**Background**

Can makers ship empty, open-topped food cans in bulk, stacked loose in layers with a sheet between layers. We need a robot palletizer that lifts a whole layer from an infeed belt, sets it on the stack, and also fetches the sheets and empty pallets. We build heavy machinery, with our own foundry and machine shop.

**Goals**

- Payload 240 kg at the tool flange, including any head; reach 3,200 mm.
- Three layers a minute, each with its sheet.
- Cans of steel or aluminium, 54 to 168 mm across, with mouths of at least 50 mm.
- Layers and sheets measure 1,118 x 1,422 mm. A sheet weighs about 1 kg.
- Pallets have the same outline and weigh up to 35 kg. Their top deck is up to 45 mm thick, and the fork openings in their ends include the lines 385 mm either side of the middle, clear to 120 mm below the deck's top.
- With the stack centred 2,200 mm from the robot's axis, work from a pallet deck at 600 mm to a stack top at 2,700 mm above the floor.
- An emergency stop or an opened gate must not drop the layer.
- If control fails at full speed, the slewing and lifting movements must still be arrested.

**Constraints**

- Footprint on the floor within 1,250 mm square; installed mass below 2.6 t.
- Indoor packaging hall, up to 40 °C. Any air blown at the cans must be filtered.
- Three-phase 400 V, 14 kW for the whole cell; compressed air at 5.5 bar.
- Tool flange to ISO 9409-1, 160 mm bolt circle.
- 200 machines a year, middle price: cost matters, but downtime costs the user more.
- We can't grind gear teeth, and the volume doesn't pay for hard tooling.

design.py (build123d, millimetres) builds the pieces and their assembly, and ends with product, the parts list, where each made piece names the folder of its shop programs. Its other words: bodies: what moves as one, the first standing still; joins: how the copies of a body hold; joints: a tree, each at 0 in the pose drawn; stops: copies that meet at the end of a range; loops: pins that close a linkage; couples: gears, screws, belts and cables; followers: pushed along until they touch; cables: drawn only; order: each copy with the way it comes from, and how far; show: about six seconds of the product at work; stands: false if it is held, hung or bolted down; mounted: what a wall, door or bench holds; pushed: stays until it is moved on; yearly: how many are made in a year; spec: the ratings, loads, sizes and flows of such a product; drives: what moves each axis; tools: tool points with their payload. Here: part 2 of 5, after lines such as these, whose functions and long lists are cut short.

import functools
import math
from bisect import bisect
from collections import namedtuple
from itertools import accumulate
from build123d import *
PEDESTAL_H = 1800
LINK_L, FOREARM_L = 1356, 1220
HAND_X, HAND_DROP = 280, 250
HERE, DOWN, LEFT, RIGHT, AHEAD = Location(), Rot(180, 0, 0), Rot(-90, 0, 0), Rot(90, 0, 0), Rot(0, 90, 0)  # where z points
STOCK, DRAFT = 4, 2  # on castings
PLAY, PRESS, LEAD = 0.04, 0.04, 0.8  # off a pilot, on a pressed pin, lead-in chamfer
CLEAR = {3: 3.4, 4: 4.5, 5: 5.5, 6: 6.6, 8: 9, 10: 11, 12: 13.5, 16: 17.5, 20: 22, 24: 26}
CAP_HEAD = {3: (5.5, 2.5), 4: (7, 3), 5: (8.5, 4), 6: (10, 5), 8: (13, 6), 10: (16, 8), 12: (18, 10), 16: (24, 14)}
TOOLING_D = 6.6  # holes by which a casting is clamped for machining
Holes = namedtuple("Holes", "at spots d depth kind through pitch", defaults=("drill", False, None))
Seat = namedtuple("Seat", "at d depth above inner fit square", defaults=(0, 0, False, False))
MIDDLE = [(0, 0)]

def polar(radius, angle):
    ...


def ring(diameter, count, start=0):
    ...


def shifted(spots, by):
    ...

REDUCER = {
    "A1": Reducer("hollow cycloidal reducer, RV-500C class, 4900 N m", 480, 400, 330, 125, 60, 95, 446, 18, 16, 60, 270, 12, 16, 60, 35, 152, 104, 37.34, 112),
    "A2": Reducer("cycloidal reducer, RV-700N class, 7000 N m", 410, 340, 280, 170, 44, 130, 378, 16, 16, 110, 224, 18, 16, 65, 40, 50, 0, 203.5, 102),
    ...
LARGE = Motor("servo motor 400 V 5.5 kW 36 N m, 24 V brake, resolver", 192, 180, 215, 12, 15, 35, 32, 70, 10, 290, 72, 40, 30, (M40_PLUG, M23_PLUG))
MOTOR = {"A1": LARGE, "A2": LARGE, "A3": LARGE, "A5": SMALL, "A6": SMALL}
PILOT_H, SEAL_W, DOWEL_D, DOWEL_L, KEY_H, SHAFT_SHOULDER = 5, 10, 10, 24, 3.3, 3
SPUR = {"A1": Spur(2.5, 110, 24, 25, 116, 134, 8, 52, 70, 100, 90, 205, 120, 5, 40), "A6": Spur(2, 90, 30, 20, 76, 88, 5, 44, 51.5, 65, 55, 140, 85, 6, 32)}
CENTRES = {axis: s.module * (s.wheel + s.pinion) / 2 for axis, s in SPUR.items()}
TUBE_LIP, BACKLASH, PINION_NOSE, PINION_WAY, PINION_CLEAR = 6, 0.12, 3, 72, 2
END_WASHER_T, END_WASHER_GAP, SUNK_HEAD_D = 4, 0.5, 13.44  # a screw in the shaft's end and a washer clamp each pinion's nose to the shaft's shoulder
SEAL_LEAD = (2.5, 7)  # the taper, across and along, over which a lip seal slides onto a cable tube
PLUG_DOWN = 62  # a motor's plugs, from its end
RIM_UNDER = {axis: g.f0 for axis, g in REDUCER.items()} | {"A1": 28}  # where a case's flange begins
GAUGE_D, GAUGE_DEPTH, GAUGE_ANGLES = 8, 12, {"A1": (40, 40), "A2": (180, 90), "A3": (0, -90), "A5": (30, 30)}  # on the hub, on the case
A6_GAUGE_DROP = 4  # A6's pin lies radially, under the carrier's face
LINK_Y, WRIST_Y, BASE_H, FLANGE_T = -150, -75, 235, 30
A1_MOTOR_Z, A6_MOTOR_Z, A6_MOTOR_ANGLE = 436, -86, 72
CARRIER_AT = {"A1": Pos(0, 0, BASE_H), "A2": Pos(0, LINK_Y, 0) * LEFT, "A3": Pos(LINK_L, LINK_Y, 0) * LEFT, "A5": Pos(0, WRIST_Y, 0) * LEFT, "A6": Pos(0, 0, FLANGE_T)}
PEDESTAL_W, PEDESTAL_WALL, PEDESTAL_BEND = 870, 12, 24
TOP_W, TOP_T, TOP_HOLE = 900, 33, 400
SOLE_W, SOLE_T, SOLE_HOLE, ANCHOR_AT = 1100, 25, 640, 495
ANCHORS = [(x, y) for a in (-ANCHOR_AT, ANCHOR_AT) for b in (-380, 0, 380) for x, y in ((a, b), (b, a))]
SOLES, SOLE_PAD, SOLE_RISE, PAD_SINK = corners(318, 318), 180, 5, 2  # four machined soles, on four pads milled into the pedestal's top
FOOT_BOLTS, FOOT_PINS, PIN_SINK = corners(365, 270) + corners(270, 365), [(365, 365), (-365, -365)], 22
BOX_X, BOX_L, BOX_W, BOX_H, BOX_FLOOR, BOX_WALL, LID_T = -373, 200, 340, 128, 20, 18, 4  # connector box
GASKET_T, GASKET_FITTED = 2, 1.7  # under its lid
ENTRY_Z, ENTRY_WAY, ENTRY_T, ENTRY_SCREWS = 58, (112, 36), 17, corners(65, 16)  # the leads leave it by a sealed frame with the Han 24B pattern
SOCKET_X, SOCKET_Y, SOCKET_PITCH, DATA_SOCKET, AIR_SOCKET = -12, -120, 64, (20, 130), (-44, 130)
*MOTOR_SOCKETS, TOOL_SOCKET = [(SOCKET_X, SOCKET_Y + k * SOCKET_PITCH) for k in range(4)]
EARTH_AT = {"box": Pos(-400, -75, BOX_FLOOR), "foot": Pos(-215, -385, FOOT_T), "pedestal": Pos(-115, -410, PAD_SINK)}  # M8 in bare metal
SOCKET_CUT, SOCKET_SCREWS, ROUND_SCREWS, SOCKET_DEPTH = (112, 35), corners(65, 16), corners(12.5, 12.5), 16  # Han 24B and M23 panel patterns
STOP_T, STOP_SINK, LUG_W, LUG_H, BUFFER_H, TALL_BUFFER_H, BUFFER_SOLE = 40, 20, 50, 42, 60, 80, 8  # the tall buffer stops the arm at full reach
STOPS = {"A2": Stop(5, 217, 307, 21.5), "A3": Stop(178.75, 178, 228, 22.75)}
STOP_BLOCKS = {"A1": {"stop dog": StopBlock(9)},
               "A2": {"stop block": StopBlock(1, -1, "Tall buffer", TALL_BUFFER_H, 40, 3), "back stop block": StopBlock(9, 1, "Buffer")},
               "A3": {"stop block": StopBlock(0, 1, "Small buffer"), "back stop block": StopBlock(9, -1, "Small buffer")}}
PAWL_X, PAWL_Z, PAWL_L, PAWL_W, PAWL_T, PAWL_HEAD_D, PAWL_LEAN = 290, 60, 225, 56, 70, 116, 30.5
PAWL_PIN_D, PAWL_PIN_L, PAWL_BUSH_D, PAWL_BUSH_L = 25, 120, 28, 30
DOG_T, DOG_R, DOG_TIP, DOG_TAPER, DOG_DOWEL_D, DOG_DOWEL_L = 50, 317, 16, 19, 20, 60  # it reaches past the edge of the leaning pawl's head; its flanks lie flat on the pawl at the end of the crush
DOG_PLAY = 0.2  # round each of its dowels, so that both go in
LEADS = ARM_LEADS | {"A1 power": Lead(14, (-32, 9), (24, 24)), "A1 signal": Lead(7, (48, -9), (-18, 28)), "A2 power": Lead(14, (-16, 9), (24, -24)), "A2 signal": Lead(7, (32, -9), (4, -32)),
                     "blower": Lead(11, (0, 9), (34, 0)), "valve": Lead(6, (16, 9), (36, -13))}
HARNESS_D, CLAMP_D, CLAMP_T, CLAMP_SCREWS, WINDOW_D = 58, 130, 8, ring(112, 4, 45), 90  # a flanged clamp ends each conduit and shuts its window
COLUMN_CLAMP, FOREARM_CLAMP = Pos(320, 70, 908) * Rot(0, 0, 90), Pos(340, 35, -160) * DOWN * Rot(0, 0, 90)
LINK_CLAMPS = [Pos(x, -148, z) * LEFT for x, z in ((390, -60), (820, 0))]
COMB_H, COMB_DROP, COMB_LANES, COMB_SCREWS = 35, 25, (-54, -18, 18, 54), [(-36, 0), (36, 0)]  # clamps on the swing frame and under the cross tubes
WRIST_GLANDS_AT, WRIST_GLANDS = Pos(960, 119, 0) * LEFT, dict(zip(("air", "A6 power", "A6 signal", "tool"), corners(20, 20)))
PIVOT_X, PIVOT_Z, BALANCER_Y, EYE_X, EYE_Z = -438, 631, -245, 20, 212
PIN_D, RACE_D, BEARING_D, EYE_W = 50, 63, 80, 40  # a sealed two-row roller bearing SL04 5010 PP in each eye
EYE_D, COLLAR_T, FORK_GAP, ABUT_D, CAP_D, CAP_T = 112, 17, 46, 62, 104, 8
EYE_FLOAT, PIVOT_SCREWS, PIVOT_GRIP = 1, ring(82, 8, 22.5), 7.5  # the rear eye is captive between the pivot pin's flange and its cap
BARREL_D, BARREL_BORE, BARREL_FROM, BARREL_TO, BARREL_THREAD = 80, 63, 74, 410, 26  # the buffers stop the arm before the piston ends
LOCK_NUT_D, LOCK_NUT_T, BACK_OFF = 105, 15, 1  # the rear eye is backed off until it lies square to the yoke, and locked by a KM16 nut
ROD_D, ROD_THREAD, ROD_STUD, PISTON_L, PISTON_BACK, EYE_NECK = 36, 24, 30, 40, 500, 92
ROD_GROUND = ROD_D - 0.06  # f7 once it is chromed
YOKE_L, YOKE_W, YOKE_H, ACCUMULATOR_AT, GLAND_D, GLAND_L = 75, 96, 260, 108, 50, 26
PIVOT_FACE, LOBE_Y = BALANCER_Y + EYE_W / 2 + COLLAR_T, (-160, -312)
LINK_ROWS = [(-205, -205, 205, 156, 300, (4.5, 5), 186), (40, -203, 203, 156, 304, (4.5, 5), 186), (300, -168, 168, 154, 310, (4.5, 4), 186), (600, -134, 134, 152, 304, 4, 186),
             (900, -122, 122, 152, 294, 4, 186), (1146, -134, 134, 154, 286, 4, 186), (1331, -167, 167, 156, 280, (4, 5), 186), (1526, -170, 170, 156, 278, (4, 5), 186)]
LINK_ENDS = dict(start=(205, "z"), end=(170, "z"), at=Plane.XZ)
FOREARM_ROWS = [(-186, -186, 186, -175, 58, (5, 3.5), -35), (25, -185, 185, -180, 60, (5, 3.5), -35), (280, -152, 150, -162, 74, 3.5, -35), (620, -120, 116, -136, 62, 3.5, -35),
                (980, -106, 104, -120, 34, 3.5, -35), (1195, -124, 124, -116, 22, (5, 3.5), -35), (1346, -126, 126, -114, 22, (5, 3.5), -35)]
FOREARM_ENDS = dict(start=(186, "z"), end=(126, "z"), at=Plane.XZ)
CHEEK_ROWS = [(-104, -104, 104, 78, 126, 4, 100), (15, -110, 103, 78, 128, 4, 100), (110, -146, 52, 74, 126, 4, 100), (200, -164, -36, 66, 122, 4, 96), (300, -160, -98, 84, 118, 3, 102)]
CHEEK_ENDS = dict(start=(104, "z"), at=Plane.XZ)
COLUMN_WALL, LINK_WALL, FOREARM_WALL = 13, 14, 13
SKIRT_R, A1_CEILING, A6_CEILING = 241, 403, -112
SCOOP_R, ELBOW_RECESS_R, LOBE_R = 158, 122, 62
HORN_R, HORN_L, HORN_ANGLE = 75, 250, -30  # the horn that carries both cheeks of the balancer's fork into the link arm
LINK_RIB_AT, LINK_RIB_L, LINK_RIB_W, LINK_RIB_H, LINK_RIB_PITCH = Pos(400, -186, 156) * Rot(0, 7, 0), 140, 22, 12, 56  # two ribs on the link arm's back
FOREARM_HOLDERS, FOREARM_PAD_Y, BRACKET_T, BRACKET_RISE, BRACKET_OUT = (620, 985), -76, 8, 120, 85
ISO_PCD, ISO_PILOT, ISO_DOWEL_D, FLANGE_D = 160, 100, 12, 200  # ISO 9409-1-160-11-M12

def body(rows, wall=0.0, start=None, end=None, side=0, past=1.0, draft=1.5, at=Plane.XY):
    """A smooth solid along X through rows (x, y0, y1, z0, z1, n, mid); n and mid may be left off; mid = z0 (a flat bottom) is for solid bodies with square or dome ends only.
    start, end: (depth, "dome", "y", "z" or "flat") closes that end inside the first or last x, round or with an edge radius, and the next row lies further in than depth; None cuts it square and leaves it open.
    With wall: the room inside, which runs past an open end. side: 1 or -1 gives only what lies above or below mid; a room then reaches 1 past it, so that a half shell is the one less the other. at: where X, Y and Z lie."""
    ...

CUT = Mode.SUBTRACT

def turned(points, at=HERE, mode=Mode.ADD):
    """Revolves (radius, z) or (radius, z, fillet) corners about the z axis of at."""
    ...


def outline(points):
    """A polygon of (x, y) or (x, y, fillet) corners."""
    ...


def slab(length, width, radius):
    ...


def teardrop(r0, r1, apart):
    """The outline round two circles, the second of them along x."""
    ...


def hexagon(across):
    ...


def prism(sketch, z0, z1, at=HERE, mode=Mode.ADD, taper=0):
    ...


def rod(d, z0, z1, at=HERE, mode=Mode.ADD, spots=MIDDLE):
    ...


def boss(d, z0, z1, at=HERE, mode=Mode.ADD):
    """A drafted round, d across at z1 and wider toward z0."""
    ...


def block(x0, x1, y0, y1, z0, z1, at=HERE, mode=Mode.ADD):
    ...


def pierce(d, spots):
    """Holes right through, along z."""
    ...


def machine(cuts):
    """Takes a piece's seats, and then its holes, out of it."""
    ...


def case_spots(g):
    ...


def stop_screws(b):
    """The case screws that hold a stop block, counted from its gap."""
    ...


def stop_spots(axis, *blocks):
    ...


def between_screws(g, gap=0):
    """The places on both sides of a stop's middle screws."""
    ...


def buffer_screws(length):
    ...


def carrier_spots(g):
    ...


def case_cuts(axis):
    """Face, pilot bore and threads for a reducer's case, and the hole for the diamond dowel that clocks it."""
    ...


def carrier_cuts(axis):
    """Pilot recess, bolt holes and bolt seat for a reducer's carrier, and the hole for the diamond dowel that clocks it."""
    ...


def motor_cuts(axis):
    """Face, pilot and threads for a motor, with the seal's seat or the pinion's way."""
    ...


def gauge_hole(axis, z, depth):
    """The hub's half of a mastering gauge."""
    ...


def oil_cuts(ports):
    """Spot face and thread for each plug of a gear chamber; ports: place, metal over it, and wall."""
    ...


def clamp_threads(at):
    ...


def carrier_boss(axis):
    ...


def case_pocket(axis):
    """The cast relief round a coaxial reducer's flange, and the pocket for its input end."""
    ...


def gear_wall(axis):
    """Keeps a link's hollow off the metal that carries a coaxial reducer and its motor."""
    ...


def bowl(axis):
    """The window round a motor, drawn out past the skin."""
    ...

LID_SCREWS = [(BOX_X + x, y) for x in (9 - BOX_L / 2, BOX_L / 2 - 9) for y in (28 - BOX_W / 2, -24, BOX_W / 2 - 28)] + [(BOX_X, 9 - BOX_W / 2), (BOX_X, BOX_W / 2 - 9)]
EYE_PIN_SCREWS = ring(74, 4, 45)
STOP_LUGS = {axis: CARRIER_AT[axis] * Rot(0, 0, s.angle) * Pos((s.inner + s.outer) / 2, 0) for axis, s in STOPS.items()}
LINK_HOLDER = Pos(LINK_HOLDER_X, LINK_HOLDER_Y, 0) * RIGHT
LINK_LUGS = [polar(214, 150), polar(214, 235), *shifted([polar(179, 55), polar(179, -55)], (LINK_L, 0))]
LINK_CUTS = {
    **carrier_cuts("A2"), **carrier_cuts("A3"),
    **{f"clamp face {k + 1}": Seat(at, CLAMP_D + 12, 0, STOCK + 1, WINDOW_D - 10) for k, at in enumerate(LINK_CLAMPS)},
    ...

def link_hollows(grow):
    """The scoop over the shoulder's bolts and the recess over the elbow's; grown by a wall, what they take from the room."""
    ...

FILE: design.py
def horn():
    parting, shape = LINK_ROWS[0][6], teardrop(LOBE_R, HORN_R, HORN_L)
    at = Pos(EYE_X, 0, EYE_Z) * RIGHT * Rot(0, 0, HORN_ANGLE)
    with BuildPart(mode=Mode.PRIVATE) as part:
        prism(shape, parting, -LOBE_Y[1] - 1, at, taper=DRAFT)
        fillet(part.edges().group_by(Axis.Y)[0], 12)
        prism(shape, parting, 2 - LOBE_Y[0], at, taper=DRAFT)
        fillet(part.edges().group_by(Axis.Y)[-1], 8)
    return part.part


@functools.cache
def link_skin():
    parting = LINK_ROWS[0][6]
    with BuildPart() as skin:
        add(body(LINK_ROWS, **LINK_ENDS))
        add(horn())
        link_hollows(0)
        turned([(0, 158), (LOBE_R + 2, 158, 8), (LOBE_R + 5, parting), (LOBE_R, STOCK - LOBE_Y[1], 10), (0, STOCK - LOBE_Y[1])], Pos(EYE_X, 0, EYE_Z) * RIGHT)
        carrier_boss("A2")
        carrier_boss("A3")
        for axis, s in STOPS.items():
            prism(slab(s.outer - s.inner + 2, LUG_W + 2, 6), -16, LUG_H, STOP_LUGS[axis], taper=DRAFT)
        for at in LINK_CLAMPS:
            boss(CLAMP_D + 4, -20, STOCK, at)
        boss(50, -26, STOCK, LINK_HOLDER)
        for y in (0, -LINK_RIB_PITCH):
            prism(slab(LINK_RIB_L, LINK_RIB_W + 6, 10), -10, LINK_RIB_H, LINK_RIB_AT * Pos(0, y), taper=10)
        for spot in LINK_LUGS:
            turned([(0, parting - 18), (23, parting - 18, 4), (24, parting), (23, parting + 7.5, 4), (0, parting + 7.5)], RIGHT * Pos(*spot))
    return skin.part


def fork_slot(grow=0, mode=Mode.ADD):
    """The gap in which the balancer's rod eye swings."""
    r = EYE_D / 2 + 8 + grow
    prism(outline([(-100, -r - 52), (r, 14 - r, 30), (r + 14, -10), (r + 110, 60), (r + 110, 110), (-100, 110)]), -FORK_GAP / 2 - grow, FORK_GAP / 2 + grow, Pos(EYE_X, BALANCER_Y, EYE_Z) * RIGHT, mode)


def link_windows():
    for at in LINK_CLAMPS:
        boss(WINDOW_D - 2, -34, 48, at)


@functools.cache
def link_room():
    with BuildPart() as room:
        add(body(LINK_ROWS[1:-1], LINK_WALL, past=-35, at=Plane.XZ))
        link_hollows(LINK_WALL)
        rod(2 * LOBE_R + 86, 100, 400, Pos(EYE_X + 10, 0, EYE_Z) * RIGHT, CUT)
        for axis, s in STOPS.items():  # the wall is doubled behind each lug
            prism(slab(s.outer - s.inner + 40, LUG_W + 90, 20), 0, -34, STOP_LUGS[axis], CUT)
        link_windows()
    return room.part


def make_link_arm():
    with BuildPart() as part:
        add(link_skin())
        add(link_room(), mode=CUT)
        fork_slot(mode=CUT)
        machine(LINK_CUTS)
    return part.part


FOREARM_PADS = [Pos(x, FOREARM_PAD_Y, 20) * RIGHT for x in FOREARM_HOLDERS]
BRACKET_SCREWS = [(-16, 0), (16, 0)]
FOREARM_LUGS = [polar(195, 125), polar(195, 235), *shifted([polar(135, 60), polar(135, -60)], (FOREARM_L, 0))]
FOREARM_CUTS = {
    **case_cuts("A3"), **motor_cuts("A3"), **case_cuts("A5"), **motor_cuts("A5"),
    "clamp threads": clamp_threads(FOREARM_CLAMP),
    "gland face": Seat(WRIST_GLANDS_AT, 104, 0, STOCK + 1),
    "gland threads": Holes(WRIST_GLANDS_AT, list(WRIST_GLANDS.values()), 20, 16, "tap", True, 1.5),
    **{f"bracket face {k + 1}": Seat(at, 80, 0, STOCK + 1) for k, at in enumerate(FOREARM_PADS)},
    **{f"bracket threads {k + 1}": Holes(at, BRACKET_SCREWS, 8, 17, "tap") for k, at in enumerate(FOREARM_PADS)},
    "tooling holes": Holes(Pos(0, -FOREARM_ROWS[0][6] - 12, 0) * RIGHT, FOREARM_LUGS, TOOLING_D, 24, through=True),
}


@functools.cache
def forearm_skin():
    parting = FOREARM_ROWS[0][6]
    with BuildPart() as skin:
        add(body(FOREARM_ROWS, **FOREARM_ENDS))
        case_pocket("A3")
        case_pocket("A5")
        for at, depth in zip(FOREARM_PADS, (24, 52)):
            turned([(0, -depth), (34 + depth / 5, -depth), (33, STOCK), (0, STOCK)], at)
        rod(CLAMP_D + 6, -35, 0, FOREARM_CLAMP)
        boss(92, -10, STOCK, WRIST_GLANDS_AT)
        for spot in FOREARM_LUGS:
            turned([(0, parting - 12), (21, parting - 12, 4), (22, parting), (21, parting + 12, 4), (0, parting + 12)], RIGHT * Pos(*spot))
    return skin.part


def forearm_window():
    """Its core also forms the face for the harness clamp."""
    r = CLAMP_D / 2 + 3
    turned([(0, 45), (r, 40), (r, 0), (WINDOW_D / 2 + 1, 0), (WINDOW_D / 2 + 1, -70), (0, -70)], FOREARM_CLAMP)


@functools.cache
def forearm_room():
    with BuildPart() as room:
        add(body(FOREARM_ROWS, FOREARM_WALL, **FOREARM_ENDS))
        for axis in ("A3", "A5"):
            bowl(axis)
            gear_wall(axis)
        forearm_window()
    return room.part


def make_forearm():
    with BuildPart() as part:
        add(forearm_skin())
        add(forearm_room(), mode=CUT)
        machine(FOREARM_CUTS)
    return part.part


HAND_LOW, HAND_R, PINION_CASE_R = FLANGE_T - HAND_DROP + REDUCER["A6"].f1 - STOCK, 129, 86
GEAR_CASE_AT = Pos(HAND_X, 0, 0) * Rot(0, 0, A6_MOTOR_ANGLE)
HAND_LUGS = [(HAND_X + x, y) for x, y in (polar(139, -40), polar(139, 175), polar(216, A6_MOTOR_ANGLE))]
SWING_PORTS = {"oil fill": (Pos(HAND_X + 70, -20, A6_MOTOR_Z + 2), 3, 33), "oil level": (Pos(HAND_X, 7 - HAND_R, A6_CEILING - 13) * RIGHT, 8, 28)}
_flat = math.degrees(math.acos((HAND_R - PINION_CASE_R) / CENTRES["A6"]))  # the gear case's rear flat looks this way
WRIST_COMB_AT = GEAR_CASE_AT * Rot(0, 0, _flat) * Pos(HAND_R, -56, HAND_LOW) * Rot(0, -DRAFT, 0) * Pos(0, 0, 62) * Plane.YZ.location
SWING_CUTS = {
    **carrier_cuts("A5"), **case_cuts("A6"), **motor_cuts("A6"), **oil_cuts(SWING_PORTS),
    "gauge hole": gauge_hole("A5", 2, 58),
    "comb threads": Holes(WRIST_COMB_AT, COMB_SCREWS, 5, 12, "tap"),
    "resting flat": Seat(Pos(0, -CHEEK_ROWS[0][6], CHEEK_ROWS[0][2] - STOCK), 76, 0, STOCK + 1),
    "lug flat": Seat(Pos(HAND_LUGS[2][0], HAND_LUGS[2][1] + 14, HAND_LOW + 10) * LEFT, 46, 0, STOCK + 2),
    "gear chamber": Seat(Pos(HAND_X, 0, A6_CEILING) * DOWN, 192, 0, 36),
    "tube seal seat": Seat(Pos(HAND_X, 0, A6_CEILING) * DOWN, SPUR["A6"].seal, SEAL_W, fit=True),
    "tube way": Seat(Pos(HAND_X, 0, A6_MOTOR_Z + STOCK), SPUR["A6"].tube + 5, A6_MOTOR_Z + STOCK - A6_CEILING, 1),
    "tooling holes": Holes(Pos(0, 0, HAND_LOW + 20), HAND_LUGS, TOOLING_D, 20, through=True),
    "cross tooling holes": Holes(Pos(0, -130, 0) * RIGHT, [(125, -60), (70, -90), (112, 10)], TOOLING_D, 60, through=True),
}


def gear_case(inset=0):
    """The outline round A6's wheel and pinion."""
    return teardrop(HAND_R - inset, PINION_CASE_R - inset, CENTRES["A6"])


@functools.cache
def swing_skin():
    with BuildPart() as skin:
        prism(gear_case(), HAND_LOW, A6_MOTOR_Z + STOCK, GEAR_CASE_AT, taper=DRAFT)
        fillet(skin.edges().group_by(Axis.Z)[-1], 6)
        add(body(CHEEK_ROWS, **CHEEK_ENDS))
        carrier_boss("A5")
        boss(146, -70, -REDUCER["A5"].hub - STOCK, CARRIER_AT["A5"], CUT)
        for spot in HAND_LUGS:
            boss(36, HAND_LOW, HAND_LOW + 20, Pos(*spot))
    return skin.part


@functools.cache
def swing_room():
    with BuildPart() as room:
        boss(180, HAND_LOW, A6_CEILING - STOCK, GEAR_CASE_AT)
        prism(gear_case(20), HAND_LOW + 32, A6_CEILING - STOCK, GEAR_CASE_AT, taper=DRAFT)
    return room.part


def make_swing_frame():
    with BuildPart() as part:
        add(swing_skin())
        add(swing_room(), mode=CUT)
        machine(SWING_CUTS)
    return part.part


# ---------------------------------------------------------------- reducers, bought

RING_PINS, THROW, INPUT_WEB, LIP_GRIP = 40, 1.5, 6, 0.9


def tiers(g):
    """Heights in a reducer: seal's top, carrier flange's top, disc thickness, hold flange from and to."""
    flange, disc = round(0.32 * g.length), round(0.14 * g.length)
    return 10 + round(0.07 * g.length), flange, disc, flange + 2 * disc + 3, round(0.84 * g.length)


def crank_r(g):
    return round((g.out + g.sun) / 4 - 0.02 * g.out)


def middle_hole(g):
    return g.bore + 28 if g.bore else g.sun + 6


def oil_ports(g):
    """Between two screws: fill and drain in the flange's rim or, on the upright hollow reducers, a drain just over the output seal."""
    z, sides = (tiers(g)[0] + 2, (1,)) if g.bore else ((g.f0 + g.f1) / 2, (1, -1))
    return [Rot(0, 0, 360 / g.case_n * (g.case_n // 4) * side) * Pos(g.od / 2 - 3, 0, z) * AHEAD for side in sides]


def make_reducer_case(axis):
    g = REDUCER[axis]
    _, flange, _, hold, _ = tiers(g)
    r, seat, pins, low, groove, port_r = (g.body - PLAY) / 2, g.body / 2 - 8, g.out / 2 + 3, RIM_UNDER[axis], g.f1 + 8, g.od / 2 - 3
    with BuildPart() as part:
        turned([(seat, 8), (r - 2, 8), (r, 10), (r, low), (g.od / 2, low, 2), (g.od / 2, g.f1), (r, g.f1), (r, groove - 2), (r - 2.4, groove - 2), (r - 2.4, groove + 2), (r, groove + 2),
                (r, g.length - 1), (r - 1, g.length), (seat, g.length), (seat, hold), (pins, hold), (pins, flange), (seat, flange)])
        rod(round(g.out / 34), flange, hold, spots=ring(2 * pins, RING_PINS, 180 / RING_PINS))
        for k, spot in enumerate(case_spots(g)):
            if low < g.f0 and spot not in stop_spots(axis):  # castellated round the screw heads
                prism(slab(60, 36, 15), low, g.f0, Rot(0, 0, 360 / g.case_n * (k + 0.5)) * Pos(g.case_pcd / 2 + 14, 0, 0), CUT)
        rod(CLEAR[g.case_m], low, g.f1, mode=CUT, spots=case_spots(g))
        rod(DOWEL_D + PLAY, g.f1 - DOWEL_L / 2 - 1, g.f1, mode=CUT, spots=[(-g.case_pcd / 2, 0)])
        if axis == "A1":
            rod(DOG_DOWEL_D, low, low + DOG_DOWEL_L / 2 + 1, mode=CUT, spots=between_screws(g, STOP_BLOCKS[axis]["stop dog"].gap))
        if axis in GAUGE_ANGLES:
            rod(GAUGE_D, low, low + GAUGE_DEPTH, mode=CUT, spots=[polar(g.case_pcd / 2, GAUGE_ANGLES[axis][1])])
        else:
            block(FLANGE_D / 2 + 1, port_r, -10, 10, -A6_GAUGE_DROP - GAUGE_D, low)
            rod(GAUGE_D, FLANGE_D / 2, g.od / 2, Pos(0, 0, -A6_GAUGE_DROP) * AHEAD, CUT)
        for port in oil_ports(g):
            if g.bore:
                turned([(0, 0), (13, 0), (13, r + 4 - port_r), (8, r + 2 - port_r), (8, seat + 1 - port_r), (0, seat + 1 - port_r)], port)
            end = (seat if g.bore else pins) - 1 - port_r
            turned([(0, 4), (11, 4), (11, 0), (7, 0), (7, -13), (5, -13), (5, end), (0, end)], port, CUT)
    return part.part


def make_reducer_carrier(axis):
    g = REDUCER[axis]
    _, flange, _, hold, top = tiers(g)
    r = (g.out - PLAY) / 2
    with BuildPart() as part:
        turned([(g.bore / 2, 0), (r - 1, 0), (r, 1), (r, flange), (g.bore / 2, flange)])
        turned([(middle_hole(g) / 2, hold), (r, hold), (r, top), (middle_hole(g) / 2, top)])
        rod(round(0.12 * g.out), flange, hold, spots=ring(2 * crank_r(g), 3, 60))
        rod(round(0.08 * g.out), hold, top, mode=CUT, spots=ring(2 * crank_r(g), 3))
        rod(g.out_m, 0, g.out_screw - g.hub + 4, mode=CUT, spots=carrier_spots(g))
        rod(DOWEL_D + PLAY, 0, DOWEL_L / 2 + 1, mode=CUT, spots=[(g.out_pcd / 2, 0)])
    return part.part


@functools.cache
def make_reducer_disc(axis):
    """Its lobes are drawn just clear of the ring pins"""
    g = REDUCER[axis]
    lobes, r = RING_PINS - 1, g.out / 2 + 3 - round(g.out / 34) / 2 - 2 * THROW - 0.2
    with BuildPart() as part:
        with BuildSketch():
            with BuildLine():
                for k in range(2 * lobes):
                    ThreePointArc(polar(r, 180 * k / lobes), polar(r + THROW * (-1) ** k, 180 * (k + 0.5) / lobes), polar(r, 180 * (k + 1) / lobes))
            make_face()
        extrude(amount=tiers(g)[2])
        pierce(middle_hole(g) + 2 * THROW, MIDDLE)
        pierce(round(0.12 * g.out), ring(2 * crank_r(g), 3))
        pierce(round(0.12 * g.out) + 2 * THROW + 1, ring(2 * crank_r(g), 3, 60))
    return part.part


@functools.cache
def make_reducer_crank(axis):
    """Two eccentrics on needle rollers, a journal and the first-stage gear."""
    g = REDUCER[axis]
    _, flange, disc, _, top = tiers(g)
    with BuildPart() as part:
        rod(round(0.08 * g.out), flange, top + 1)
        for k in (0, 1):
            rod(round(0.12 * g.out), 0, disc, Pos(THROW * (-1) ** k, 0, flange + 1 + k * (disc + 1)))
        rod(2 * crank_r(g) - g.sun - 0.4, top + 1, g.length - 1)
    return part.part


def keyed_bore(m, z0, z1):
    rod(m.shaft, z0, z1, mode=CUT)
    block(0, m.shaft / 2 + KEY_H, -m.key / 2, m.key / 2, z0, z1, mode=CUT)


def make_reducer_input(axis):
    g, m = REDUCER[axis], MOTOR[axis]
    with BuildPart() as part:
        if axis in SPUR:  # the centre gear, with a spigot for the spur wheel
            s, top = SPUR[axis], g.length + SPUR[axis].gap
            r = (s.bore - PLAY) / 2
            a, low, high = g.bore / 2, tiers(g)[3], tiers(g)[4] + 0.1
            turned([(a, low), (a + 8, low), (a + 8, low + 2.9), (a + 5 - PLAY / 2, low + 2.9), (a + 5 - PLAY / 2, high), (g.sun / 2, high), (g.sun / 2, top), (r, top), (r, top + 9), (r - 1, top + 10), (g.bore / 2, top + 10)])
            rod(s.m, top - 13, top, mode=CUT, spots=ring(s.pcd, 6))
        else:
            top = g.length + m.wall - PILOT_H - 0.5
            end = g.length + m.wall - m.reach
            turned([(CLEAR[6] / 2, end - INPUT_WEB), (g.sun / 2, end - INPUT_WEB), (g.sun / 2, top - 0.5), (g.sun / 2 - 0.5, top), (CLEAR[6] / 2, top)])
            keyed_bore(m, end, top)
    return part.part


@functools.cache
def make_bearing(bore, outside, width):
    """A rolling bearing in one, with the gap between its rings sunk on both sides."""
    a, b, third = bore / 2, outside / 2, (outside - bore) / 6
    with BuildPart() as part:
        turned([(a, 0), (a + third, 0), (a + third, 1), (b - third, 1), (b - third, 0), (b, 0), (b, width), (b - third, width), (b - third, width - 1), (a + third, width - 1), (a + third, width), (a, width)])
    return part.part


def make_centre_bearing(axis):
    g = REDUCER[axis]
    return make_bearing(g.bore + 10, middle_hole(g), tiers(g)[4] - tiers(g)[3] - 3)


def make_main_bearing(axis):
    g = REDUCER[axis]
    return make_bearing(g.out, g.body - 16, tiers(g)[1] - tiers(g)[0])


@functools.cache
def make_lip_seal(shaft, outside, width=SEAL_W):
    a, b = shaft / 2, outside / 2
    with BuildPart() as part:
        turned([(a + 1, 0), (b - 0.5, 0), (b, 0.5), (b, width), (b - 2.5, width), (b - 2.5, 2.5), (a + 3, 2.5), (a + 3, width - 1), (a + 1, width - 1), (a - LIP_GRIP, width - 2), (a - LIP_GRIP, width - 3)])
    return part.part


def make_output_seal(axis):
    g = REDUCER[axis]
    return make_lip_seal(g.out, g.body - 16, tiers(g)[0] - 8 - 2 * bool(g.bore))  # upright, it leaves a gap to the drain


@functools.cache
def make_o_ring(bore, cord):
    with BuildPart() as part:
        Torus((bore + cord) / 2, cord / 2)
    return part.part


@functools.cache
def make_sleeve(bore, outside, length, edge=0.5):
    with BuildPart() as part:
        turned(sleeve_profile(bore, outside, length, edge))
    return part.part


def sleeve_profile(bore, outside, length, edge=0.5):
    return [(bore / 2, 0), (outside / 2 - edge, 0), (outside / 2, edge), (outside / 2, length - edge), (outside / 2 - edge, length), (bore / 2, length)]


# ---------------------------------------------------------------- servo motors, bought


def motor_sizes(m):
    """Corner flat's radius, stator bore's radius, journal, and the heights of rear shield, brake and resolver."""
    flat = m.pcd / 2 - CAP_HEAD[m.m][0] / 2 - 3
    return flat, flat - 6, m.shaft + (8 if m is LARGE else 6), round(0.62 * m.length), round(0.62 * m.length) + 20, m.length - 28


def motor_sockets(m):
    """Power and brake, then resolver; both open toward the flange."""
    return [Pos(m.side / 2 + plug.out, y, m.length - PLUG_DOWN) * DOWN for plug, y in zip(m.plugs, (m.side / 6, -m.side / 6))]


def octagon(m, grow=0):
    with BuildSketch(mode=Mode.PRIVATE) as sketch:
        Rectangle(m.side - 4 + 2 * grow, m.side - 4 + 2 * grow)
        Rectangle(2 * motor_sizes(m)[0], 2 * motor_sizes(m)[0], rotation=45, mode=Mode.INTERSECT)
    return sketch.sketch

@functools.cache
def make_motor_housing(m):
    _, bore, journal, rear, _, _ = motor_sizes(m)
    with BuildPart() as part:
        prism(slab(m.side, m.side, 22), 0, m.flange)
        turned([(0, -4), ((m.pilot - PLAY) / 2 - 0.5, -4), ((m.pilot - PLAY) / 2, -3.5), ((m.pilot - PLAY) / 2, 0), (0, 0)])
        prism(octagon(m, 2), m.flange, 40)
        prism(octagon(m), 40, rear)
        turned([(0, -4), (journal / 2 + 0.5, -4), (journal / 2 + 0.5, 4), (journal, 4), (journal, 20), (bore, 20), (bore, rear), (0, rear)], mode=CUT)
        rod(CLEAR[m.m], 0, m.flange, mode=CUT, spots=ring(m.pcd, 4, 45))
    return part.part


@functools.cache
def make_motor_cap(m):
    _, bore, journal, rear, brake, resolver = motor_sizes(m)
    with BuildPart() as part:
        prism(octagon(m, 2), rear, m.length - 14)
        chamfer(part.edges().group_by(Axis.Z)[-1], 4)
        turned([(0, m.length - 14), (0.3 * m.side, m.length - 14), (0.29 * m.side, m.length, 5), (0, m.length)])
        for spot in ring(0.72 * m.side, 4, 45):  # heads of the tie screws
            rod(10, m.length - 14, m.length - 8, Pos(*spot))
            prism(hexagon(5), m.length - 11, m.length - 8, Pos(*spot), CUT)
        for plug, socket in zip(m.plugs, motor_sockets(m)):
            half = plug.thread / 2 + 1.5
            block(-plug.out - 8, half, -half, half, -16 - 2 * half, -14, socket)
            rod(plug.thread, -14, 0, socket)
        turned([(0, rear), (journal, rear), (journal, rear + 16), (journal - 5, rear + 16), (journal - 5, brake), (bore - 4, brake), (bore - 4, resolver), (26, resolver), (26, m.length - 5), (0, m.length - 5)], mode=CUT)
    return part.part


@functools.cache
def make_motor_stator(m):
    _, bore, _, rear, _, _ = motor_sizes(m)
    gap = round(0.6 * bore) + 1
    with BuildPart() as part:
        turned([(gap + 4, 23, 4), (bore - 5, 23, 4), (bore - 5, 40), (bore, 40), (bore, rear - 20), (bore - 5, rear - 20), (bore - 5, rear - 3, 4), (gap + 4, rear - 3, 4), (gap + 4, rear - 20), (gap, rear - 20), (gap, 40), (gap + 4, 40)])
    return part.part


@functools.cache
def make_motor_rotor(m):
    """Keyed shaft, magnets, brake disc and resolver rotor."""
    _, bore, journal, rear, brake, resolver = motor_sizes(m)
    r, j, magnets = m.shaft / 2 - 0.01, (journal - PLAY) / 2, round(0.6 * bore)
    with BuildPart() as part:
        turned([(0, -m.reach), (r - 1, -m.reach), (r, 1 - m.reach), (r, -SHAFT_SHOULDER), (j, -SHAFT_SHOULDER), (j, 20.1), (j + 3, 20.1), (j + 3, 40), (magnets, 40), (magnets, rear - 20), (j + 3, rear - 20), (j + 3, rear - 0.1), (j, rear - 0.1),
                (j, resolver - 9), (bore - 10, resolver - 9), (bore - 10, resolver - 3), (8, resolver - 3), (8, resolver + 2), (16, resolver + 2), (16, resolver + 20), (0, resolver + 20)])
        block(0, m.shaft / 2 + 3, 0.01 - m.key / 2, m.key / 2 - 0.01, 5 - m.reach, -13)
        rod(6, -m.reach, 18 - m.reach, mode=CUT)
    return part.part


def make_motor_bearing(m):
    return make_bearing(motor_sizes(m)[2], 2 * motor_sizes(m)[2], 16)


def make_motor_brake(m):
    _, bore, journal, _, brake, resolver = motor_sizes(m)
    return make_sleeve(journal + 4, 2 * bore - 8, resolver - 9.3 - brake)


@functools.cache
def make_motor_plug(plug):
    """Round plug with a coupling nut."""
    r, nut = plug.thread / 2, plug.nut / 2
    with BuildPart() as part:
        turned([(0, 0), (r, 0), (r, -10), (nut, -10), (nut, 10), (r + 1, 12), (r + 1, plug.length - 14), (r - 1.5, plug.length - 12), (r - 1.5, plug.length), (0, plug.length)])
    return part.part


# ---------------------------------------------------------------- spur stages of A1 and A6


def gear(module, teeth):
    """Involute teeth of 20 degrees, one of them on the x axis."""
    pitch = module * teeth / 2
    base, root, tip = pitch * math.cos(math.radians(20)), pitch - 1.25 * module, pitch + module
    involute = lambda r: math.tan(math.acos(min(base / r, 1))) - math.acos(min(base / r, 1))
    half = lambda r: math.degrees((math.pi * module / 2 - BACKLASH) / (2 * pitch) + involute(pitch) - involute(r))
    on = lambda r, side, k=0: polar(r, 360 * k / teeth + side * half(r))
    with BuildLine(mode=Mode.PRIVATE) as tooth:
        for side in (-1, 1):
            ThreePointArc(on(max(base, root), side), on(pitch, side), on(tip, side))
            if base > root:
                Line(on(root, side), on(base, side))
        Line(on(tip, -1), on(tip, 1))
        Line(on(root, 1), on(root, -1, 1))
    with BuildSketch(mode=Mode.PRIVATE) as sketch:
        add(Face(Wire([edge.rotate(Axis.Z, 360 * k / teeth) for k in range(teeth) for edge in tooth.edges()])))
    return sketch.sketch


def wheel_holes(axis):
    s = SPUR[axis]
    return Holes(Pos(0, 0, s.width), ring(s.pcd, 6), CLEAR[s.m], s.width, through=True)


def wheel_profile(axis):
    s = SPUR[axis]
    r, tip = s.bore / 2, s.module * (s.wheel / 2 + 1)
    return [(r + LEAD, 0), (tip, 0), (tip, s.width), (r, s.width), (r, LEAD)]


def make_spur_wheel(axis):
    s = SPUR[axis]
    with BuildPart() as part:
        prism(gear(s.module, s.wheel), 0, s.width)
        machine({"bore": Seat(DOWN, s.bore, s.width, fit=True), "holes": wheel_holes(axis)})
    return part.part


def washer_recess(axis):
    s = SPUR[axis]
    return Seat(DOWN, s.washer + 1, s.length + SHAFT_SHOULDER - MOTOR[axis].reach - END_WASHER_GAP)


def make_pinion(axis):
    s, m = SPUR[axis], MOTOR[axis]
    with BuildPart() as part:
        prism(gear(s.module, s.pinion), 0, s.width + 4)
        rod(s.hub, s.width + 4, s.length - PINION_NOSE)
        rod(m.shaft + 2 * PINION_NOSE, s.length - PINION_NOSE, s.length)
        keyed_bore(m, 0, s.length)
        machine({"bore": Seat(Pos(0, 0, s.length), m.shaft, s.length, fit=True), "recess": washer_recess(axis)})
    return part.part


def make_end_washer(axis):
    r, bore, head = SPUR[axis].washer / 2, CLEAR[6] / 2, SUNK_HEAD_D / 2
    return make_turned([(head, 0), (r - 1, 0), (r, -1), (r, -END_WASHER_T), (bore, -END_WASHER_T), (bore, bore - head)])


TUBE_GROOVE, TUBE_CORD = {axis: (REDUCER[axis].bore - 4, 5, 8.4) for axis in SPUR}, 2.5  # an O-ring keeps the oil in the carrier's bore


def cable_tube_profile(axis):
    s = SPUR[axis]
    a, b, lip, collar = s.tube_bore / 2, s.tube / 2, s.tube / 2 + 8 - PLAY, REDUCER[axis].bore / 2 - 0.15
    return [(a + 1, -TUBE_LIP), (lip - 0.5, -TUBE_LIP), (lip, 0.5 - TUBE_LIP), (lip, 0), (collar, 0), (collar, 12), (b, 15),
            (b, s.tube_top - SEAL_LEAD[1]), (b - SEAL_LEAD[0], s.tube_top), (a + 0.7, s.tube_top), (a, s.tube_top - 0.7), (a, 1 - TUBE_LIP)]


def make_turned(profile, cuts={}):
    with BuildPart() as part:
        turned(profile)
        machine(cuts)
    return part.part


def make_cable_tube(axis):
    return grooved(cable_tube_profile(axis), [TUBE_GROOVE[axis]])


_out, _lip, _way, _top = REDUCER["A6"].out / 2, SPUR["A6"].tube / 2 + 8, SPUR["A6"].tube_bore / 2, FLANGE_T + PILOT_H
TOOL_FLANGE = [(ISO_PILOT / 2 + LEAD, 0), (FLANGE_D / 2 - 1, 0), (FLANGE_D / 2, 1), (FLANGE_D / 2, _top - 1), (FLANGE_D / 2 - 1, _top), (_out + LEAD, _top), (_out, _top - LEAD), (_out, FLANGE_T),
               (_lip, FLANGE_T), (_lip, FLANGE_T - TUBE_LIP), (_way, FLANGE_T - TUBE_LIP), (_way, 8), (ISO_PILOT / 2, 8), (ISO_PILOT / 2, LEAD)]
ISO_DOWEL, *ISO_THREADS = ring(ISO_PCD, 12)
TOOL_FLANGE_CUTS = {
    "counterbores": Holes(DOWN, carrier_spots(REDUCER["A6"]), 15, FLANGE_T - REDUCER["A6"].hub, "flat"),
    "bolt holes": Holes(DOWN, carrier_spots(REDUCER["A6"]), CLEAR[8], FLANGE_T, through=True),
    "tool threads": Holes(DOWN, ISO_THREADS, 12, 21, "tap"),
    "tool dowel": Holes(DOWN, [ISO_DOWEL], ISO_DOWEL_D, DOWEL_L / 2 + 1, "ream"),
    "gauge hole": Holes(Pos(FLANGE_D / 2, 0, FLANGE_T - A6_GAUGE_DROP) * AHEAD, MIDDLE, GAUGE_D, GAUGE_DEPTH, "ream"),
    "carrier dowel": carrier_cuts("A6")["A6 hub dowel"],
    "tooling holes": Holes(DOWN, ring(FLANGE_D - 16, 2, 15), TOOLING_D, _top, through=True),
}


def make_tool_flange():
    return make_turned(TOOL_FLANGE, TOOL_FLANGE_CUTS)


# ---------------------------------------------------------------- end stops


def saddle(axis, which, tongue, t=STOP_T):
    """A sector that lies under its case screws, with its tongue."""
    g, b = REDUCER[axis], STOP_BLOCKS[axis][which]
    ends = [polar(g.od, pitches * 360 / g.case_n) for pitches in (stop_screws(b).start + 0.25, stop_screws(b).stop - 0.25)]
    with BuildSketch(mode=Mode.PRIVATE) as sketch:
        Circle(STOPS[axis].inner - 4 if axis in STOPS else g.od / 2 + 5)
        add(outline([(0, 0), *ends]), mode=Mode.INTERSECT)
        add(outline(tongue))
        Circle(g.body / 2 + 2, mode=CUT)
        fillet(sketch.vertices(), 3)
    spots = stop_spots(axis, b._replace(gap=0, side=-b.side))  # seen from the screws' heads
    return Plate(sketch.sketch, t, {"counterbores": Holes(DOWN, spots, CAP_HEAD[g.case_m][0] + 2, STOP_SINK, "flat"), "holes": Holes(DOWN, spots, CLEAR[g.case_m], t, through=True),
                                    "tooling holes": Holes(DOWN, between_screws(g), TOOLING_D, t, through=True)})


def buffer_seat(axis, b):
    s = STOPS[axis]
    return Rot(0, 0, b.side * s.meets) * Pos((s.inner + s.outer) / 2, -b.side * (LUG_W / 2 + b.height), STOP_T / 2) * (LEFT if b.side > 0 else RIGHT)


def stop_block(axis, which):
    """Its tongue lies square to the lug's blow, and is gusseted back to the last screw."""
    g, s, b = REDUCER[axis], STOPS[axis], STOP_BLOCKS[axis][which]
    seat, half = buffer_seat(axis, b), (s.outer - s.inner) / 2
    face = [tuple((seat * Pos(along, 0, -back)).position)[:2] for along, back in ((-half - 35, 0), (half, 0), (half, b.tip))]
    blank = saddle(axis, which, [*face, polar(s.inner - 6, -b.side * (b.behind - 0.4) * 360 / g.case_n)])
    return blank._replace(cuts=blank.cuts | {"buffer threads": Holes(seat, buffer_screws(2 * half), 6, 15, "tap")})


def stop_dog():
    """Two dowels, pressed into the reducer's flange, take the blow off its screws. It slips over them, and its blind holes keep them in."""
    g = REDUCER["A1"]
    root = DOG_TIP / 2 + (DOG_R - g.case_pcd / 2) * math.tan(math.radians(DOG_TAPER))
    blank = saddle("A1", "stop dog", [(DOG_R, DOG_TIP / 2), (g.case_pcd / 2, root), (g.case_pcd / 2, -root), (DOG_R, -DOG_TIP / 2)], DOG_T)
    return blank._replace(cuts=blank.cuts | {"dowel holes": Holes(Pos(0, 0, DOG_T), between_screws(g), DOG_DOWEL_D + DOG_PLAY, DOG_DOWEL_L / 2 + 1, "ream")})


def stop_pawl():
    with BuildSketch(mode=Mode.PRIVATE) as sketch:
        SlotCenterPoint((0, PAWL_L / 2), (0, PAWL_L), PAWL_W)
        with Locations((0, PAWL_L)):
            Circle(PAWL_HEAD_D / 2)
        fillet(sketch.vertices().filter_by_position(Axis.Y, PAWL_L / 2, PAWL_L - 1), 8)
    top = Pos(0, 0, PAWL_T)
    return Plate(sketch.sketch, PAWL_T, {"bush seat": Seat(top, PAWL_BUSH_D, PAWL_T, fit=True), "tooling holes": Holes(top, [(0, PAWL_W), (0, PAWL_L)], TOOLING_D, PAWL_T, through=True)})


def make_stop_block(axis, which):
    return plate_part(stop_block(axis, which))


def make_stop_dog():
    dog = stop_dog()
    holes = dog.cuts["dowel holes"]
    with BuildPart() as part:
        add(plate_part(dog))
        for spot in holes.spots:  # the drill's point runs out into the tooling hole, which vents it
            turned([(0, 0), (holes.d / 2, 0), (0, -0.3 * holes.d)], holes.at * Pos(*spot, -holes.depth), CUT)
    return part.part


def make_stop_pawl():
    return plate_part(stop_pawl())


def make_buffer(length, height, width=STOP_T):
    with BuildPart() as part:
        prism(slab(length, width, 5), 0, height)
        fillet(part.edges().group_by(Axis.Z)[-1], 3)
        pierce(CLEAR[6], buffer_screws(length))
        rod(11, BUFFER_SOLE, height, mode=CUT, spots=buffer_screws(length))
    return part.part


# ---------------------------------------------------------------- balancer: 63 bore, 36 rod
# 130 bar upright; 196 bar, 41 kN and 8.3 kN m at full reach; 255 bar after a fast stroke, and 277 bar and 58 kN after one at 40 C.

FLAT_TO = 60  # where an eye's flats end
EYE_END = [(0, -EYE_D / 2), (EYE_D / 2, -EYE_D / 2, 45)]
_mouth, _neck = BARREL_FROM + BARREL_THREAD, EYE_W / 2 - 1
REAR_EYE = [*EYE_END, (EYE_D / 2, _mouth - 8), (EYE_D / 2 - 8, _mouth), (BARREL_D / 2, _mouth), (BARREL_D / 2, BARREL_FROM - BACK_OFF), (16, BARREL_FROM - BACK_OFF), (16, BARREL_FROM - 3), (12.5, BARREL_FROM - 3), (0, BARREL_FROM - 7.55)]
ROD_EYE = [*EYE_END, (EYE_D / 2, 24, 38), (_neck, FLAT_TO - 4, 10), (_neck, EYE_NECK - 1), (_neck - 1, EYE_NECK), (0, EYE_NECK)]
EYE_BORE = Seat(Pos(0, EYE_W / 2, 0) * LEFT, BEARING_D, EYE_W, fit=True)
ROD_EYE_THREAD = Holes(Pos(0, 0, EYE_NECK), MIDDLE, ROD_THREAD, ROD_STUD + 4, "tap", pitch=2)
BREATHER = Holes(Pos(EYE_D / 2, 0, BARREL_FROM - 5) * AHEAD, MIDDLE, 5, EYE_D / 2 - 2, through=True)


def eye(profile, hole):
    with BuildPart() as part:
        turned(profile)
        for y in (EYE_W / 2, -EYE_W / 2 - 40):
            block(-60, 60, y, y + 40, -60, FLAT_TO, mode=CUT)
        machine({"bore": EYE_BORE, "hole": hole})
    return part.part


def make_rear_eye():
    return eye(REAR_EYE, BREATHER)


def make_rod_eye():
    return eye(ROD_EYE, ROD_EYE_THREAD)


BARREL_L, BARREL_RING, RING_STEP = BARREL_TO - BARREL_FROM, 65, 2.3  # an O-ring in the barrel's mouth seals on the yoke
BARREL = [*sleeve_profile(BARREL_BORE, BARREL_D, BARREL_L, 1.5)[:-1], (BARREL_RING / 2 + 3, BARREL_L), (BARREL_RING / 2 + 3, BARREL_L - RING_STEP), (BARREL_RING / 2, BARREL_L - RING_STEP), (BARREL_BORE / 2, BARREL_L - 5)]
BARREL_TAIL = BARREL_THREAD + LOCK_NUT_T + 3  # the thread for the rear eye and its nut
# The rod's plain spigot centres the piston in its nose, and seals there by an O-ring with a back-up ring on the air side
NOSE_D, NOSE_L, ROD_SPIGOT_D, ROD_SPIGOT_L, ROD_CORD, BACK_UP_T = 42, 10, 27, 14, 2.5, 1.4
PISTON_END = PISTON_L + NOSE_L
ROD_L, PISTON_THREAD, PISTON_STUD = PISTON_BACK - PISTON_END - EYE_NECK, PISTON_END - ROD_SPIGOT_L - 1, PISTON_END - 2
_stud, _spigot, _chrome, _end = ROD_THREAD / 2, (ROD_SPIGOT_D - PLAY) / 2, ROD_GROUND / 2, ROD_L + ROD_STUD
PISTON_ROD = [(0, -PISTON_STUD), (_stud - 1.5, -PISTON_STUD), (_stud, 1.5 - PISTON_STUD), (_stud, -ROD_SPIGOT_L), (_spigot - 0.6, -ROD_SPIGOT_L), (_spigot, 1.5 - ROD_SPIGOT_L), (_spigot, 0), (_chrome, 0),
              (_chrome, ROD_L - 3), (_chrome - 1, ROD_L), (_stud, ROD_L), (_stud, _end - 1.5), (_stud - 1.5, _end), (0, _end)]
ROD_RELIEFS = [(ROD_THREAD - 3, -ROD_SPIGOT_L - 4, -ROD_SPIGOT_L), (ROD_THREAD - 3, ROD_L, ROD_L + 4)]  # diameter, from, to
ROD_GROOVE = (23, -9.2, -4.5)
PISTON_GROOVE, BAND_GROOVES = (52, 17.9, 22.1), [(60, 4, 9.6), (60, 30.4, 36)]  # ISO 7425-1 for the seal; for guide strip 5.6 x 1.5
PISTON = [*sleeve_profile(ROD_THREAD, BARREL_BORE - 0.4, PISTON_L, 1)[:-1], (NOSE_D / 2, PISTON_L), (NOSE_D / 2, PISTON_END - 1), (NOSE_D / 2 - 1, PISTON_END),
          (ROD_SPIGOT_D / 2 + 0.7, PISTON_END), (ROD_SPIGOT_D / 2, PISTON_END - 2), (ROD_SPIGOT_D / 2, PISTON_THREAD), (ROD_THREAD / 2, PISTON_THREAD)]
# Piston and rod eye are tightened to 300 N m against the rod's flats, which stay outside the gland; the yoke and the lock nut against the barrel's
ROD_FLATS, BARREL_FLATS = (30, ROD_L - 23, ROD_L - 6), (75, 54, 82)  # across, from, to
SPANNER_HOLES = Holes(DOWN, ring(42, 4), 8, 10)  # in the piston's air side


def grooved(profile, grooves, cuts={}, flats=()):
    with BuildPart() as part:
        turned(profile)
        for d, z0, z1 in grooves:
            turned([(d / 2, z0), (d, z0), (d, z1), (d / 2, z1)], mode=CUT)
        for across, z0, z1 in flats:
            for turn in (0, 180):
                block(across / 2, across, -across, across, z0, z1, Rot(0, 0, turn), CUT)
        machine(cuts)
    return part.part


def make_barrel():
    return grooved(BARREL, [], flats=[BARREL_FLATS])


def make_lock_nut():
    r = LOCK_NUT_D / 2
    with BuildPart() as part:
        turned([(BARREL_D / 2, 0), (r, 0), (r, LOCK_NUT_T - 3), (r - 5, LOCK_NUT_T), (BARREL_D / 2, LOCK_NUT_T)])
        for turn in range(0, 360, 90):
            block(r - 3.5, r, -4, 4, 0, LOCK_NUT_T, Rot(0, 0, turn), CUT)
    return part.part


def make_piston_rod():
    return grooved(PISTON_ROD, [*ROD_RELIEFS, ROD_GROOVE], flats=[ROD_FLATS])


def make_piston():
    return grooved(PISTON, [PISTON_GROOVE, *BAND_GROOVES], {"spanner holes": SPANNER_HOLES})


def make_piston_ring(groove, outside):
    d, z0, z1 = groove
    return make_sleeve(d, outside, z1 - z0 - 0.2)


GALLERY_Z = BARREL_THREAD + 7
# The galleries open into a wide chamber and the circlip sits in a wider bore than the gland's, so that the gland's O-ring touches nothing before its 15 degree lead-in
CHAMBER_D, CHAMBER_TO, CLIP_BORE, GLAND_Z = 57, GALLERY_Z + 6, 52, YOKE_L - 5 - GLAND_L
CLIP_GROOVE, CLIP_EARS = (55, GLAND_Z - 2.15, GLAND_Z), [(21.5, -8.5), (21.5, 8.5)]  # DIN 472 52 x 2
YOKE_BORE = [(ROD_D / 2 + 1, YOKE_L), (ROD_D / 2 + 1, YOKE_L - 5), (GLAND_D / 2, YOKE_L - 5), (GLAND_D / 2, GLAND_Z + 4.5), (CLIP_BORE / 2, GLAND_Z + LEAD), (CLIP_BORE / 2, CHAMBER_TO + LEAD),
             (CLIP_BORE / 2 + LEAD, CHAMBER_TO), (CHAMBER_D / 2, CHAMBER_TO), (CHAMBER_D / 2, BARREL_THREAD), (BARREL_D / 2, BARREL_THREAD), (BARREL_D / 2, 0)]
YOKE_ENDS = [Rot(0, 0, turn) * Pos(YOKE_H / 2, 0, GALLERY_Z) * AHEAD for turn in (0, 180)]
YOKE_PORTS = [(-ACCUMULATOR_AT, 0), (ACCUMULATOR_AT, 0)]
GAUGE_PORT, CHARGING_PORT = [Pos(x, -24, GALLERY_Z) * RIGHT for x in (-85, 85)]
YOKE_CUTS = {  # oil ways from the rod side to both accumulators
    "ports": Holes(DOWN, YOKE_PORTS, 18, 17, "tap", pitch=1.5),
    "port ways": Holes(DOWN, YOKE_PORTS, 8, GALLERY_Z - 2),
    **{f"plug thread {k + 1}": Holes(at, MIDDLE, 14, 13, "tap", pitch=1.5) for k, at in enumerate(YOKE_ENDS)},
    **{f"gallery {k + 1}": Holes(at, MIDDLE, 11, (YOKE_H - CHAMBER_D) / 2 + 2, through=True) for k, at in enumerate(YOKE_ENDS)},
    **{f"{name} {what}": holes for name, at in (("gauge", GAUGE_PORT), ("charging", CHARGING_PORT))
       for what, holes in (("thread", Holes(at, MIDDLE, 14, 13, "tap", pitch=1.5)), ("way", Holes(at, MIDDLE, 6, 21, through=True)))},
}


def yoke_outline():
    half = [(YOKE_H / 2, -24, 6), (YOKE_H / 2, 24, 6), (62, 24, 14), (36, YOKE_W / 2, 20)]
    top = half[1:] + [(-x, y, r) for x, y, r in half[:0:-1]]
    return outline(top + [(-x, -y, r) for x, y, r in top])


def make_yoke():
    with BuildPart() as part:
        prism(yoke_outline(), 0, YOKE_L)
        turned([(0, 0), (0, YOKE_L), *YOKE_BORE], mode=CUT)
        rod(*CLIP_GROOVE, mode=CUT)
        machine(YOKE_CUTS)
    return part.part


def make_gland_circlip():
    with BuildPart() as part:
        prism(holed(disc(CLIP_GROOVE[0]), (46, [(1, 0)])), 0, 2)
        block(0, 30, -5, 5, 0, 2, mode=CUT)
        rod(6, 0, 2, spots=CLIP_EARS)
        pierce(2.5, CLIP_EARS)
    return part.part


@functools.cache
def make_accumulator():
    with BuildPart() as part:
        turned([(4, -14), (9, -14), (9, 0), (16, 0), (16, 18), (61, 24, 50), (61, 186, 52), (14, 192), (14, 206, 3), (0, 206), (0, 184), (54, 180, 46), (54, 30, 44), (4, 26)])
        prism(hexagon(41), 0, 14)
        rod(8, 0, 14, mode=CUT)
        turned([(60, 100), (62.5, 102), (62.5, 108), (60, 110)])  # girth weld
    return part.part


def make_pressure_gauge():
    with BuildPart() as part:
        turned([(0, -10), (7, -10), (7, 12), (31, 12, 3), (31, 36), (34, 36), (34, 42, 2), (29, 42), (29, 38), (0, 38)])
        prism(hexagon(19), 0, 9)
        with Locations((0, 0, 38)):
            with PolarLocations(24, 9, 45, 270, endpoint=True):
                Box(5, 1, 1, mode=CUT)
        block(-20, 5, -0.8, 0.8, 38, 39)
    return part.part


def make_charging_valve():
    with BuildPart() as part:
        turned([(0, -10), (7, -10), (7, 16), (10, 16), (10, 36, 2), (0, 36)])
        prism(hexagon(19), 0, 9)
    return part.part


JOURNAL_D = PIN_D - 0.02  # g6 in the bearings' inner rings
# Eight screws clamp the pivot pin's flange to the column with 200 kN; it would lift at 3.3 kN m, and the balancer's 58 kN bring 2.2.
_seat, _journal, _end, _face = (PIN_D + PRESS) / 2, JOURNAL_D / 2, COLLAR_T + EYE_W - 0.5, COLLAR_T - EYE_FLOAT
PIVOT_PIN = [(0, -52), (_seat - 1, -52), (_seat, -49), (_seat, 0), (CAP_D / 2 - 0.5, 0), (CAP_D / 2, 0.5), (CAP_D / 2, _face - 0.5), (CAP_D / 2 - 0.5, _face), (ABUT_D / 2, _face), (ABUT_D / 2, COLLAR_T),
             (_journal, COLLAR_T), (_journal, _end - 1), (_journal - 1, _end), (0, _end)]
PIVOT_PIN_CUTS = {"counterbores": Holes(Pos(0, 0, _face), PIVOT_SCREWS, 15, _face - PIVOT_GRIP, "flat"), "holes": Holes(Pos(0, 0, _face), PIVOT_SCREWS, CLEAR[8], _face, through=True)}
PIVOT_PIN_THREAD = Holes(Pos(0, 0, _end), MIDDLE, 12, 26, "tap")
_end = LOBE_Y[0] - LOBE_Y[1] - 0.5
EYE_PIN = [(0, -CAP_T), (45, -CAP_T), (46, 1 - CAP_T), (46, 0), (_journal, 0), (_journal, _end - 1), (_journal - 1, _end), (0, _end)]
EYE_PIN_HOLES = Holes(Pos(0, 0, -CAP_T) * DOWN, EYE_PIN_SCREWS, CLEAR[8], CAP_T, through=True)


def make_pivot_pin():
    return make_turned(PIVOT_PIN, PIVOT_PIN_CUTS | {"thread": PIVOT_PIN_THREAD})


def make_eye_pin():
    return make_turned(EYE_PIN, {"holes": EYE_PIN_HOLES})


PIN_CAP = [(CLEAR[12] / 2, 0), (ABUT_D / 2, 0), (ABUT_D / 2, EYE_FLOAT), (CAP_D / 2 - 0.5, EYE_FLOAT), (CAP_D / 2, EYE_FLOAT + 0.5), (CAP_D / 2, CAP_T - 1), (CAP_D / 2 - 1, CAP_T), (CLEAR[12] / 2, CAP_T)]


def make_pin_cap():
    return make_turned(PIN_CAP)


# ---------------------------------------------------------------- cut plates: a flat with its cut holes, a thickness, drilled holes

Plate = namedtuple("Plate", "flat t cuts", defaults=({},))


def holed(sketch, *holes):
    """Each of holes is a diameter or a sketch, and its spots."""
    with BuildSketch(mode=Mode.PRIVATE) as flat:
        add(sketch)
        for hole, spots in holes:
            with Locations(*spots):
                add(hole, mode=CUT) if isinstance(hole, Sketch) else Circle(hole / 2, mode=CUT)
    return flat.sketch


def disc(d):
    with BuildSketch(mode=Mode.PRIVATE) as sketch:
        Circle(d / 2)
    return sketch.sketch


def tapped(t, m, spots):
    return Holes(Pos(0, 0, t), spots, m, t, "tap", True)


def cleared(t, m, spots):
    return Holes(Pos(0, 0, t), spots, CLEAR[m], t, through=True)


def plate_part(plate):
    with BuildPart() as part:
        prism(plate.flat, 0, plate.t)
        machine(plate.cuts)
    return part.part


def channel(width, leg, t, radius, length):
    """A U standing along z, its back at x = leg and its legs ending on x = 0."""
    a, b = width / 2, width / 2 - t
    with BuildPart() as part:
        prism(outline([(0, -a), (leg, -a, radius + t), (leg, a, radius + t), (0, a), (0, b), (leg - t, b, radius), (leg - t, -b, radius), (0, -b)]), 0, length)
    return part.part


# ---- Pedestal

WALL_H = PEDESTAL_H - TOP_T - SOLE_T


def pedestal_sole():
    return Plate(holed(slab(SOLE_W, SOLE_W, 30), (SOLE_HOLE, MIDDLE)), SOLE_T, {"anchor holes": cleared(SOLE_T, 24, ANCHORS)})


def pedestal_top():
    t = TOP_T + PAD_SINK
    return Plate(holed(slab(TOP_W, TOP_W, 30), (TOP_HOLE, MIDDLE)), t,
                 {**{f"pad {k + 1}": Seat(Pos(*spot, TOP_T), SOLE_PAD + 10, 0, PAD_SINK, square=True) for k, spot in enumerate(SOLES)}, "threads": tapped(TOP_T, 24, FOOT_BOLTS),
                  "pins": Holes(Pos(0, 0, TOP_T), FOOT_PINS, 20, PIN_SINK, "ream"), "earth thread": Holes(Pos(0, 0, TOP_T) * EARTH_AT["pedestal"], MIDDLE, 8, 15, "tap"),
                  "tooling holes": Holes(Pos(0, 0, t), ring(SOLE_HOLE - 90, 4), TOOLING_D, t, through=True)})


def make_pedestal_sole():
    return plate_part(pedestal_sole())


def make_pedestal_top():
    return plate_part(pedestal_top())


def make_diamond_pin(d, length, sunk, over, head=None):
    """Relieved to both sides above its shank, so that it only clocks what a pilot or a round pin centres. head: its size over the lands, where that is under the shank's."""
    land, waist, out = 0.1 * d, 0.35 * d, 0.55 * d
    with BuildPart() as part:
        turned(sleeve_profile(0, d + over, length, 0.1 * d))
        if head:
            turned([(head / 2, sunk), (out, sunk), (out, length), (head / 2, length)], mode=CUT)
        for side in (-1, 1):
            prism(outline([(side * x, y) for x, y in ((land, out), (waist, 0), (land, -out), (out, -out), (out, out))]), sunk, length, mode=CUT)
    return part.part


def make_pedestal_wall():
    return channel(PEDESTAL_W, PEDESTAL_W / 2, PEDESTAL_WALL, PEDESTAL_BEND, WALL_H)


# ---- Connector box


def lid_blank():
    return holed(slab(BOX_L, BOX_W, 20), (CLEAR[6], shifted(LID_SCREWS, (-BOX_X, 0))))


def box_lid():
    oblong, rounds = [*MOTOR_SOCKETS, TOOL_SOCKET], [DATA_SOCKET, AIR_SOCKET]
    screws = [spot for at in oblong for spot in shifted(SOCKET_SCREWS, at)] + [spot for at in rounds for spot in shifted(ROUND_SCREWS, at)]
    return Plate(holed(lid_blank(), (slab(*SOCKET_CUT, 3), oblong), (22, rounds)), LID_T, {"threads": tapped(LID_T, 4, screws)})


def lid_gasket():
    return Plate(holed(lid_blank(), (slab(BOX_L - 2 * BOX_WALL + 2, BOX_W - 2 * BOX_WALL + 2, 12), MIDDLE)), GASKET_T)


def make_box_lid():
    return plate_part(box_lid())


def make_lid_gasket():
    return plate_part(lid_gasket())


def make_entry_frame():
    """A split frame whose rubber inserts seal and grip each lead."""
    with BuildPart() as part:
        prism(slab(147, 58, 6), 0, ENTRY_T)
        pierce(CLEAR[5], ENTRY_SCREWS)
        for lead in LEADS.values():
            pierce(lead.d, [lead.entry])
    return part.part


def make_oblong_socket():
    with BuildPart() as part:
        prism(slab(140, 44, 4), 0, 4)
        prism(slab(118, 40, 6), 4, 29)
        prism(slab(SOCKET_CUT[0] - 2, SOCKET_CUT[1] - 2, 3), -SOCKET_DEPTH, 0)
        prism(slab(110, 32, 3), 20, 29, mode=CUT)
        for end in (HERE, Rot(0, 0, 180)):  # a locking lever round each end
            for y in (-28, 25):
                prism(outline([(28, 8, 4), (44, 8), (76, 28), (76, 42), (28, 42, 6)]), y, y + 3, end * RIGHT)
            block(72, 76, -25, 25, 28, 42, end)
            rod(8, -25, 25, end * Pos(36, 0, 14) * RIGHT)
        pierce(CLEAR[4], SOCKET_SCREWS)
    return part.part


def make_round_socket(bore=0):
    with BuildPart() as part:
        prism(slab(34, 34, 4), 0, 4)
        turned([(0, -SOCKET_DEPTH), (10, -SOCKET_DEPTH), (10, 4), (11.5, 4), (11.5, 26), (9, 26), (9, 14), (0, 14)])
        pierce(CLEAR[4], ROUND_SCREWS)
        if bore:
            pierce(bore, MIDDLE)
    return part.part


BOARD_PLUGS = {**{axis: (38, -52 + 24 * k + 8 * (k > 1)) for k, axis in enumerate(REDUCER)}, "data": (-36, -30)}
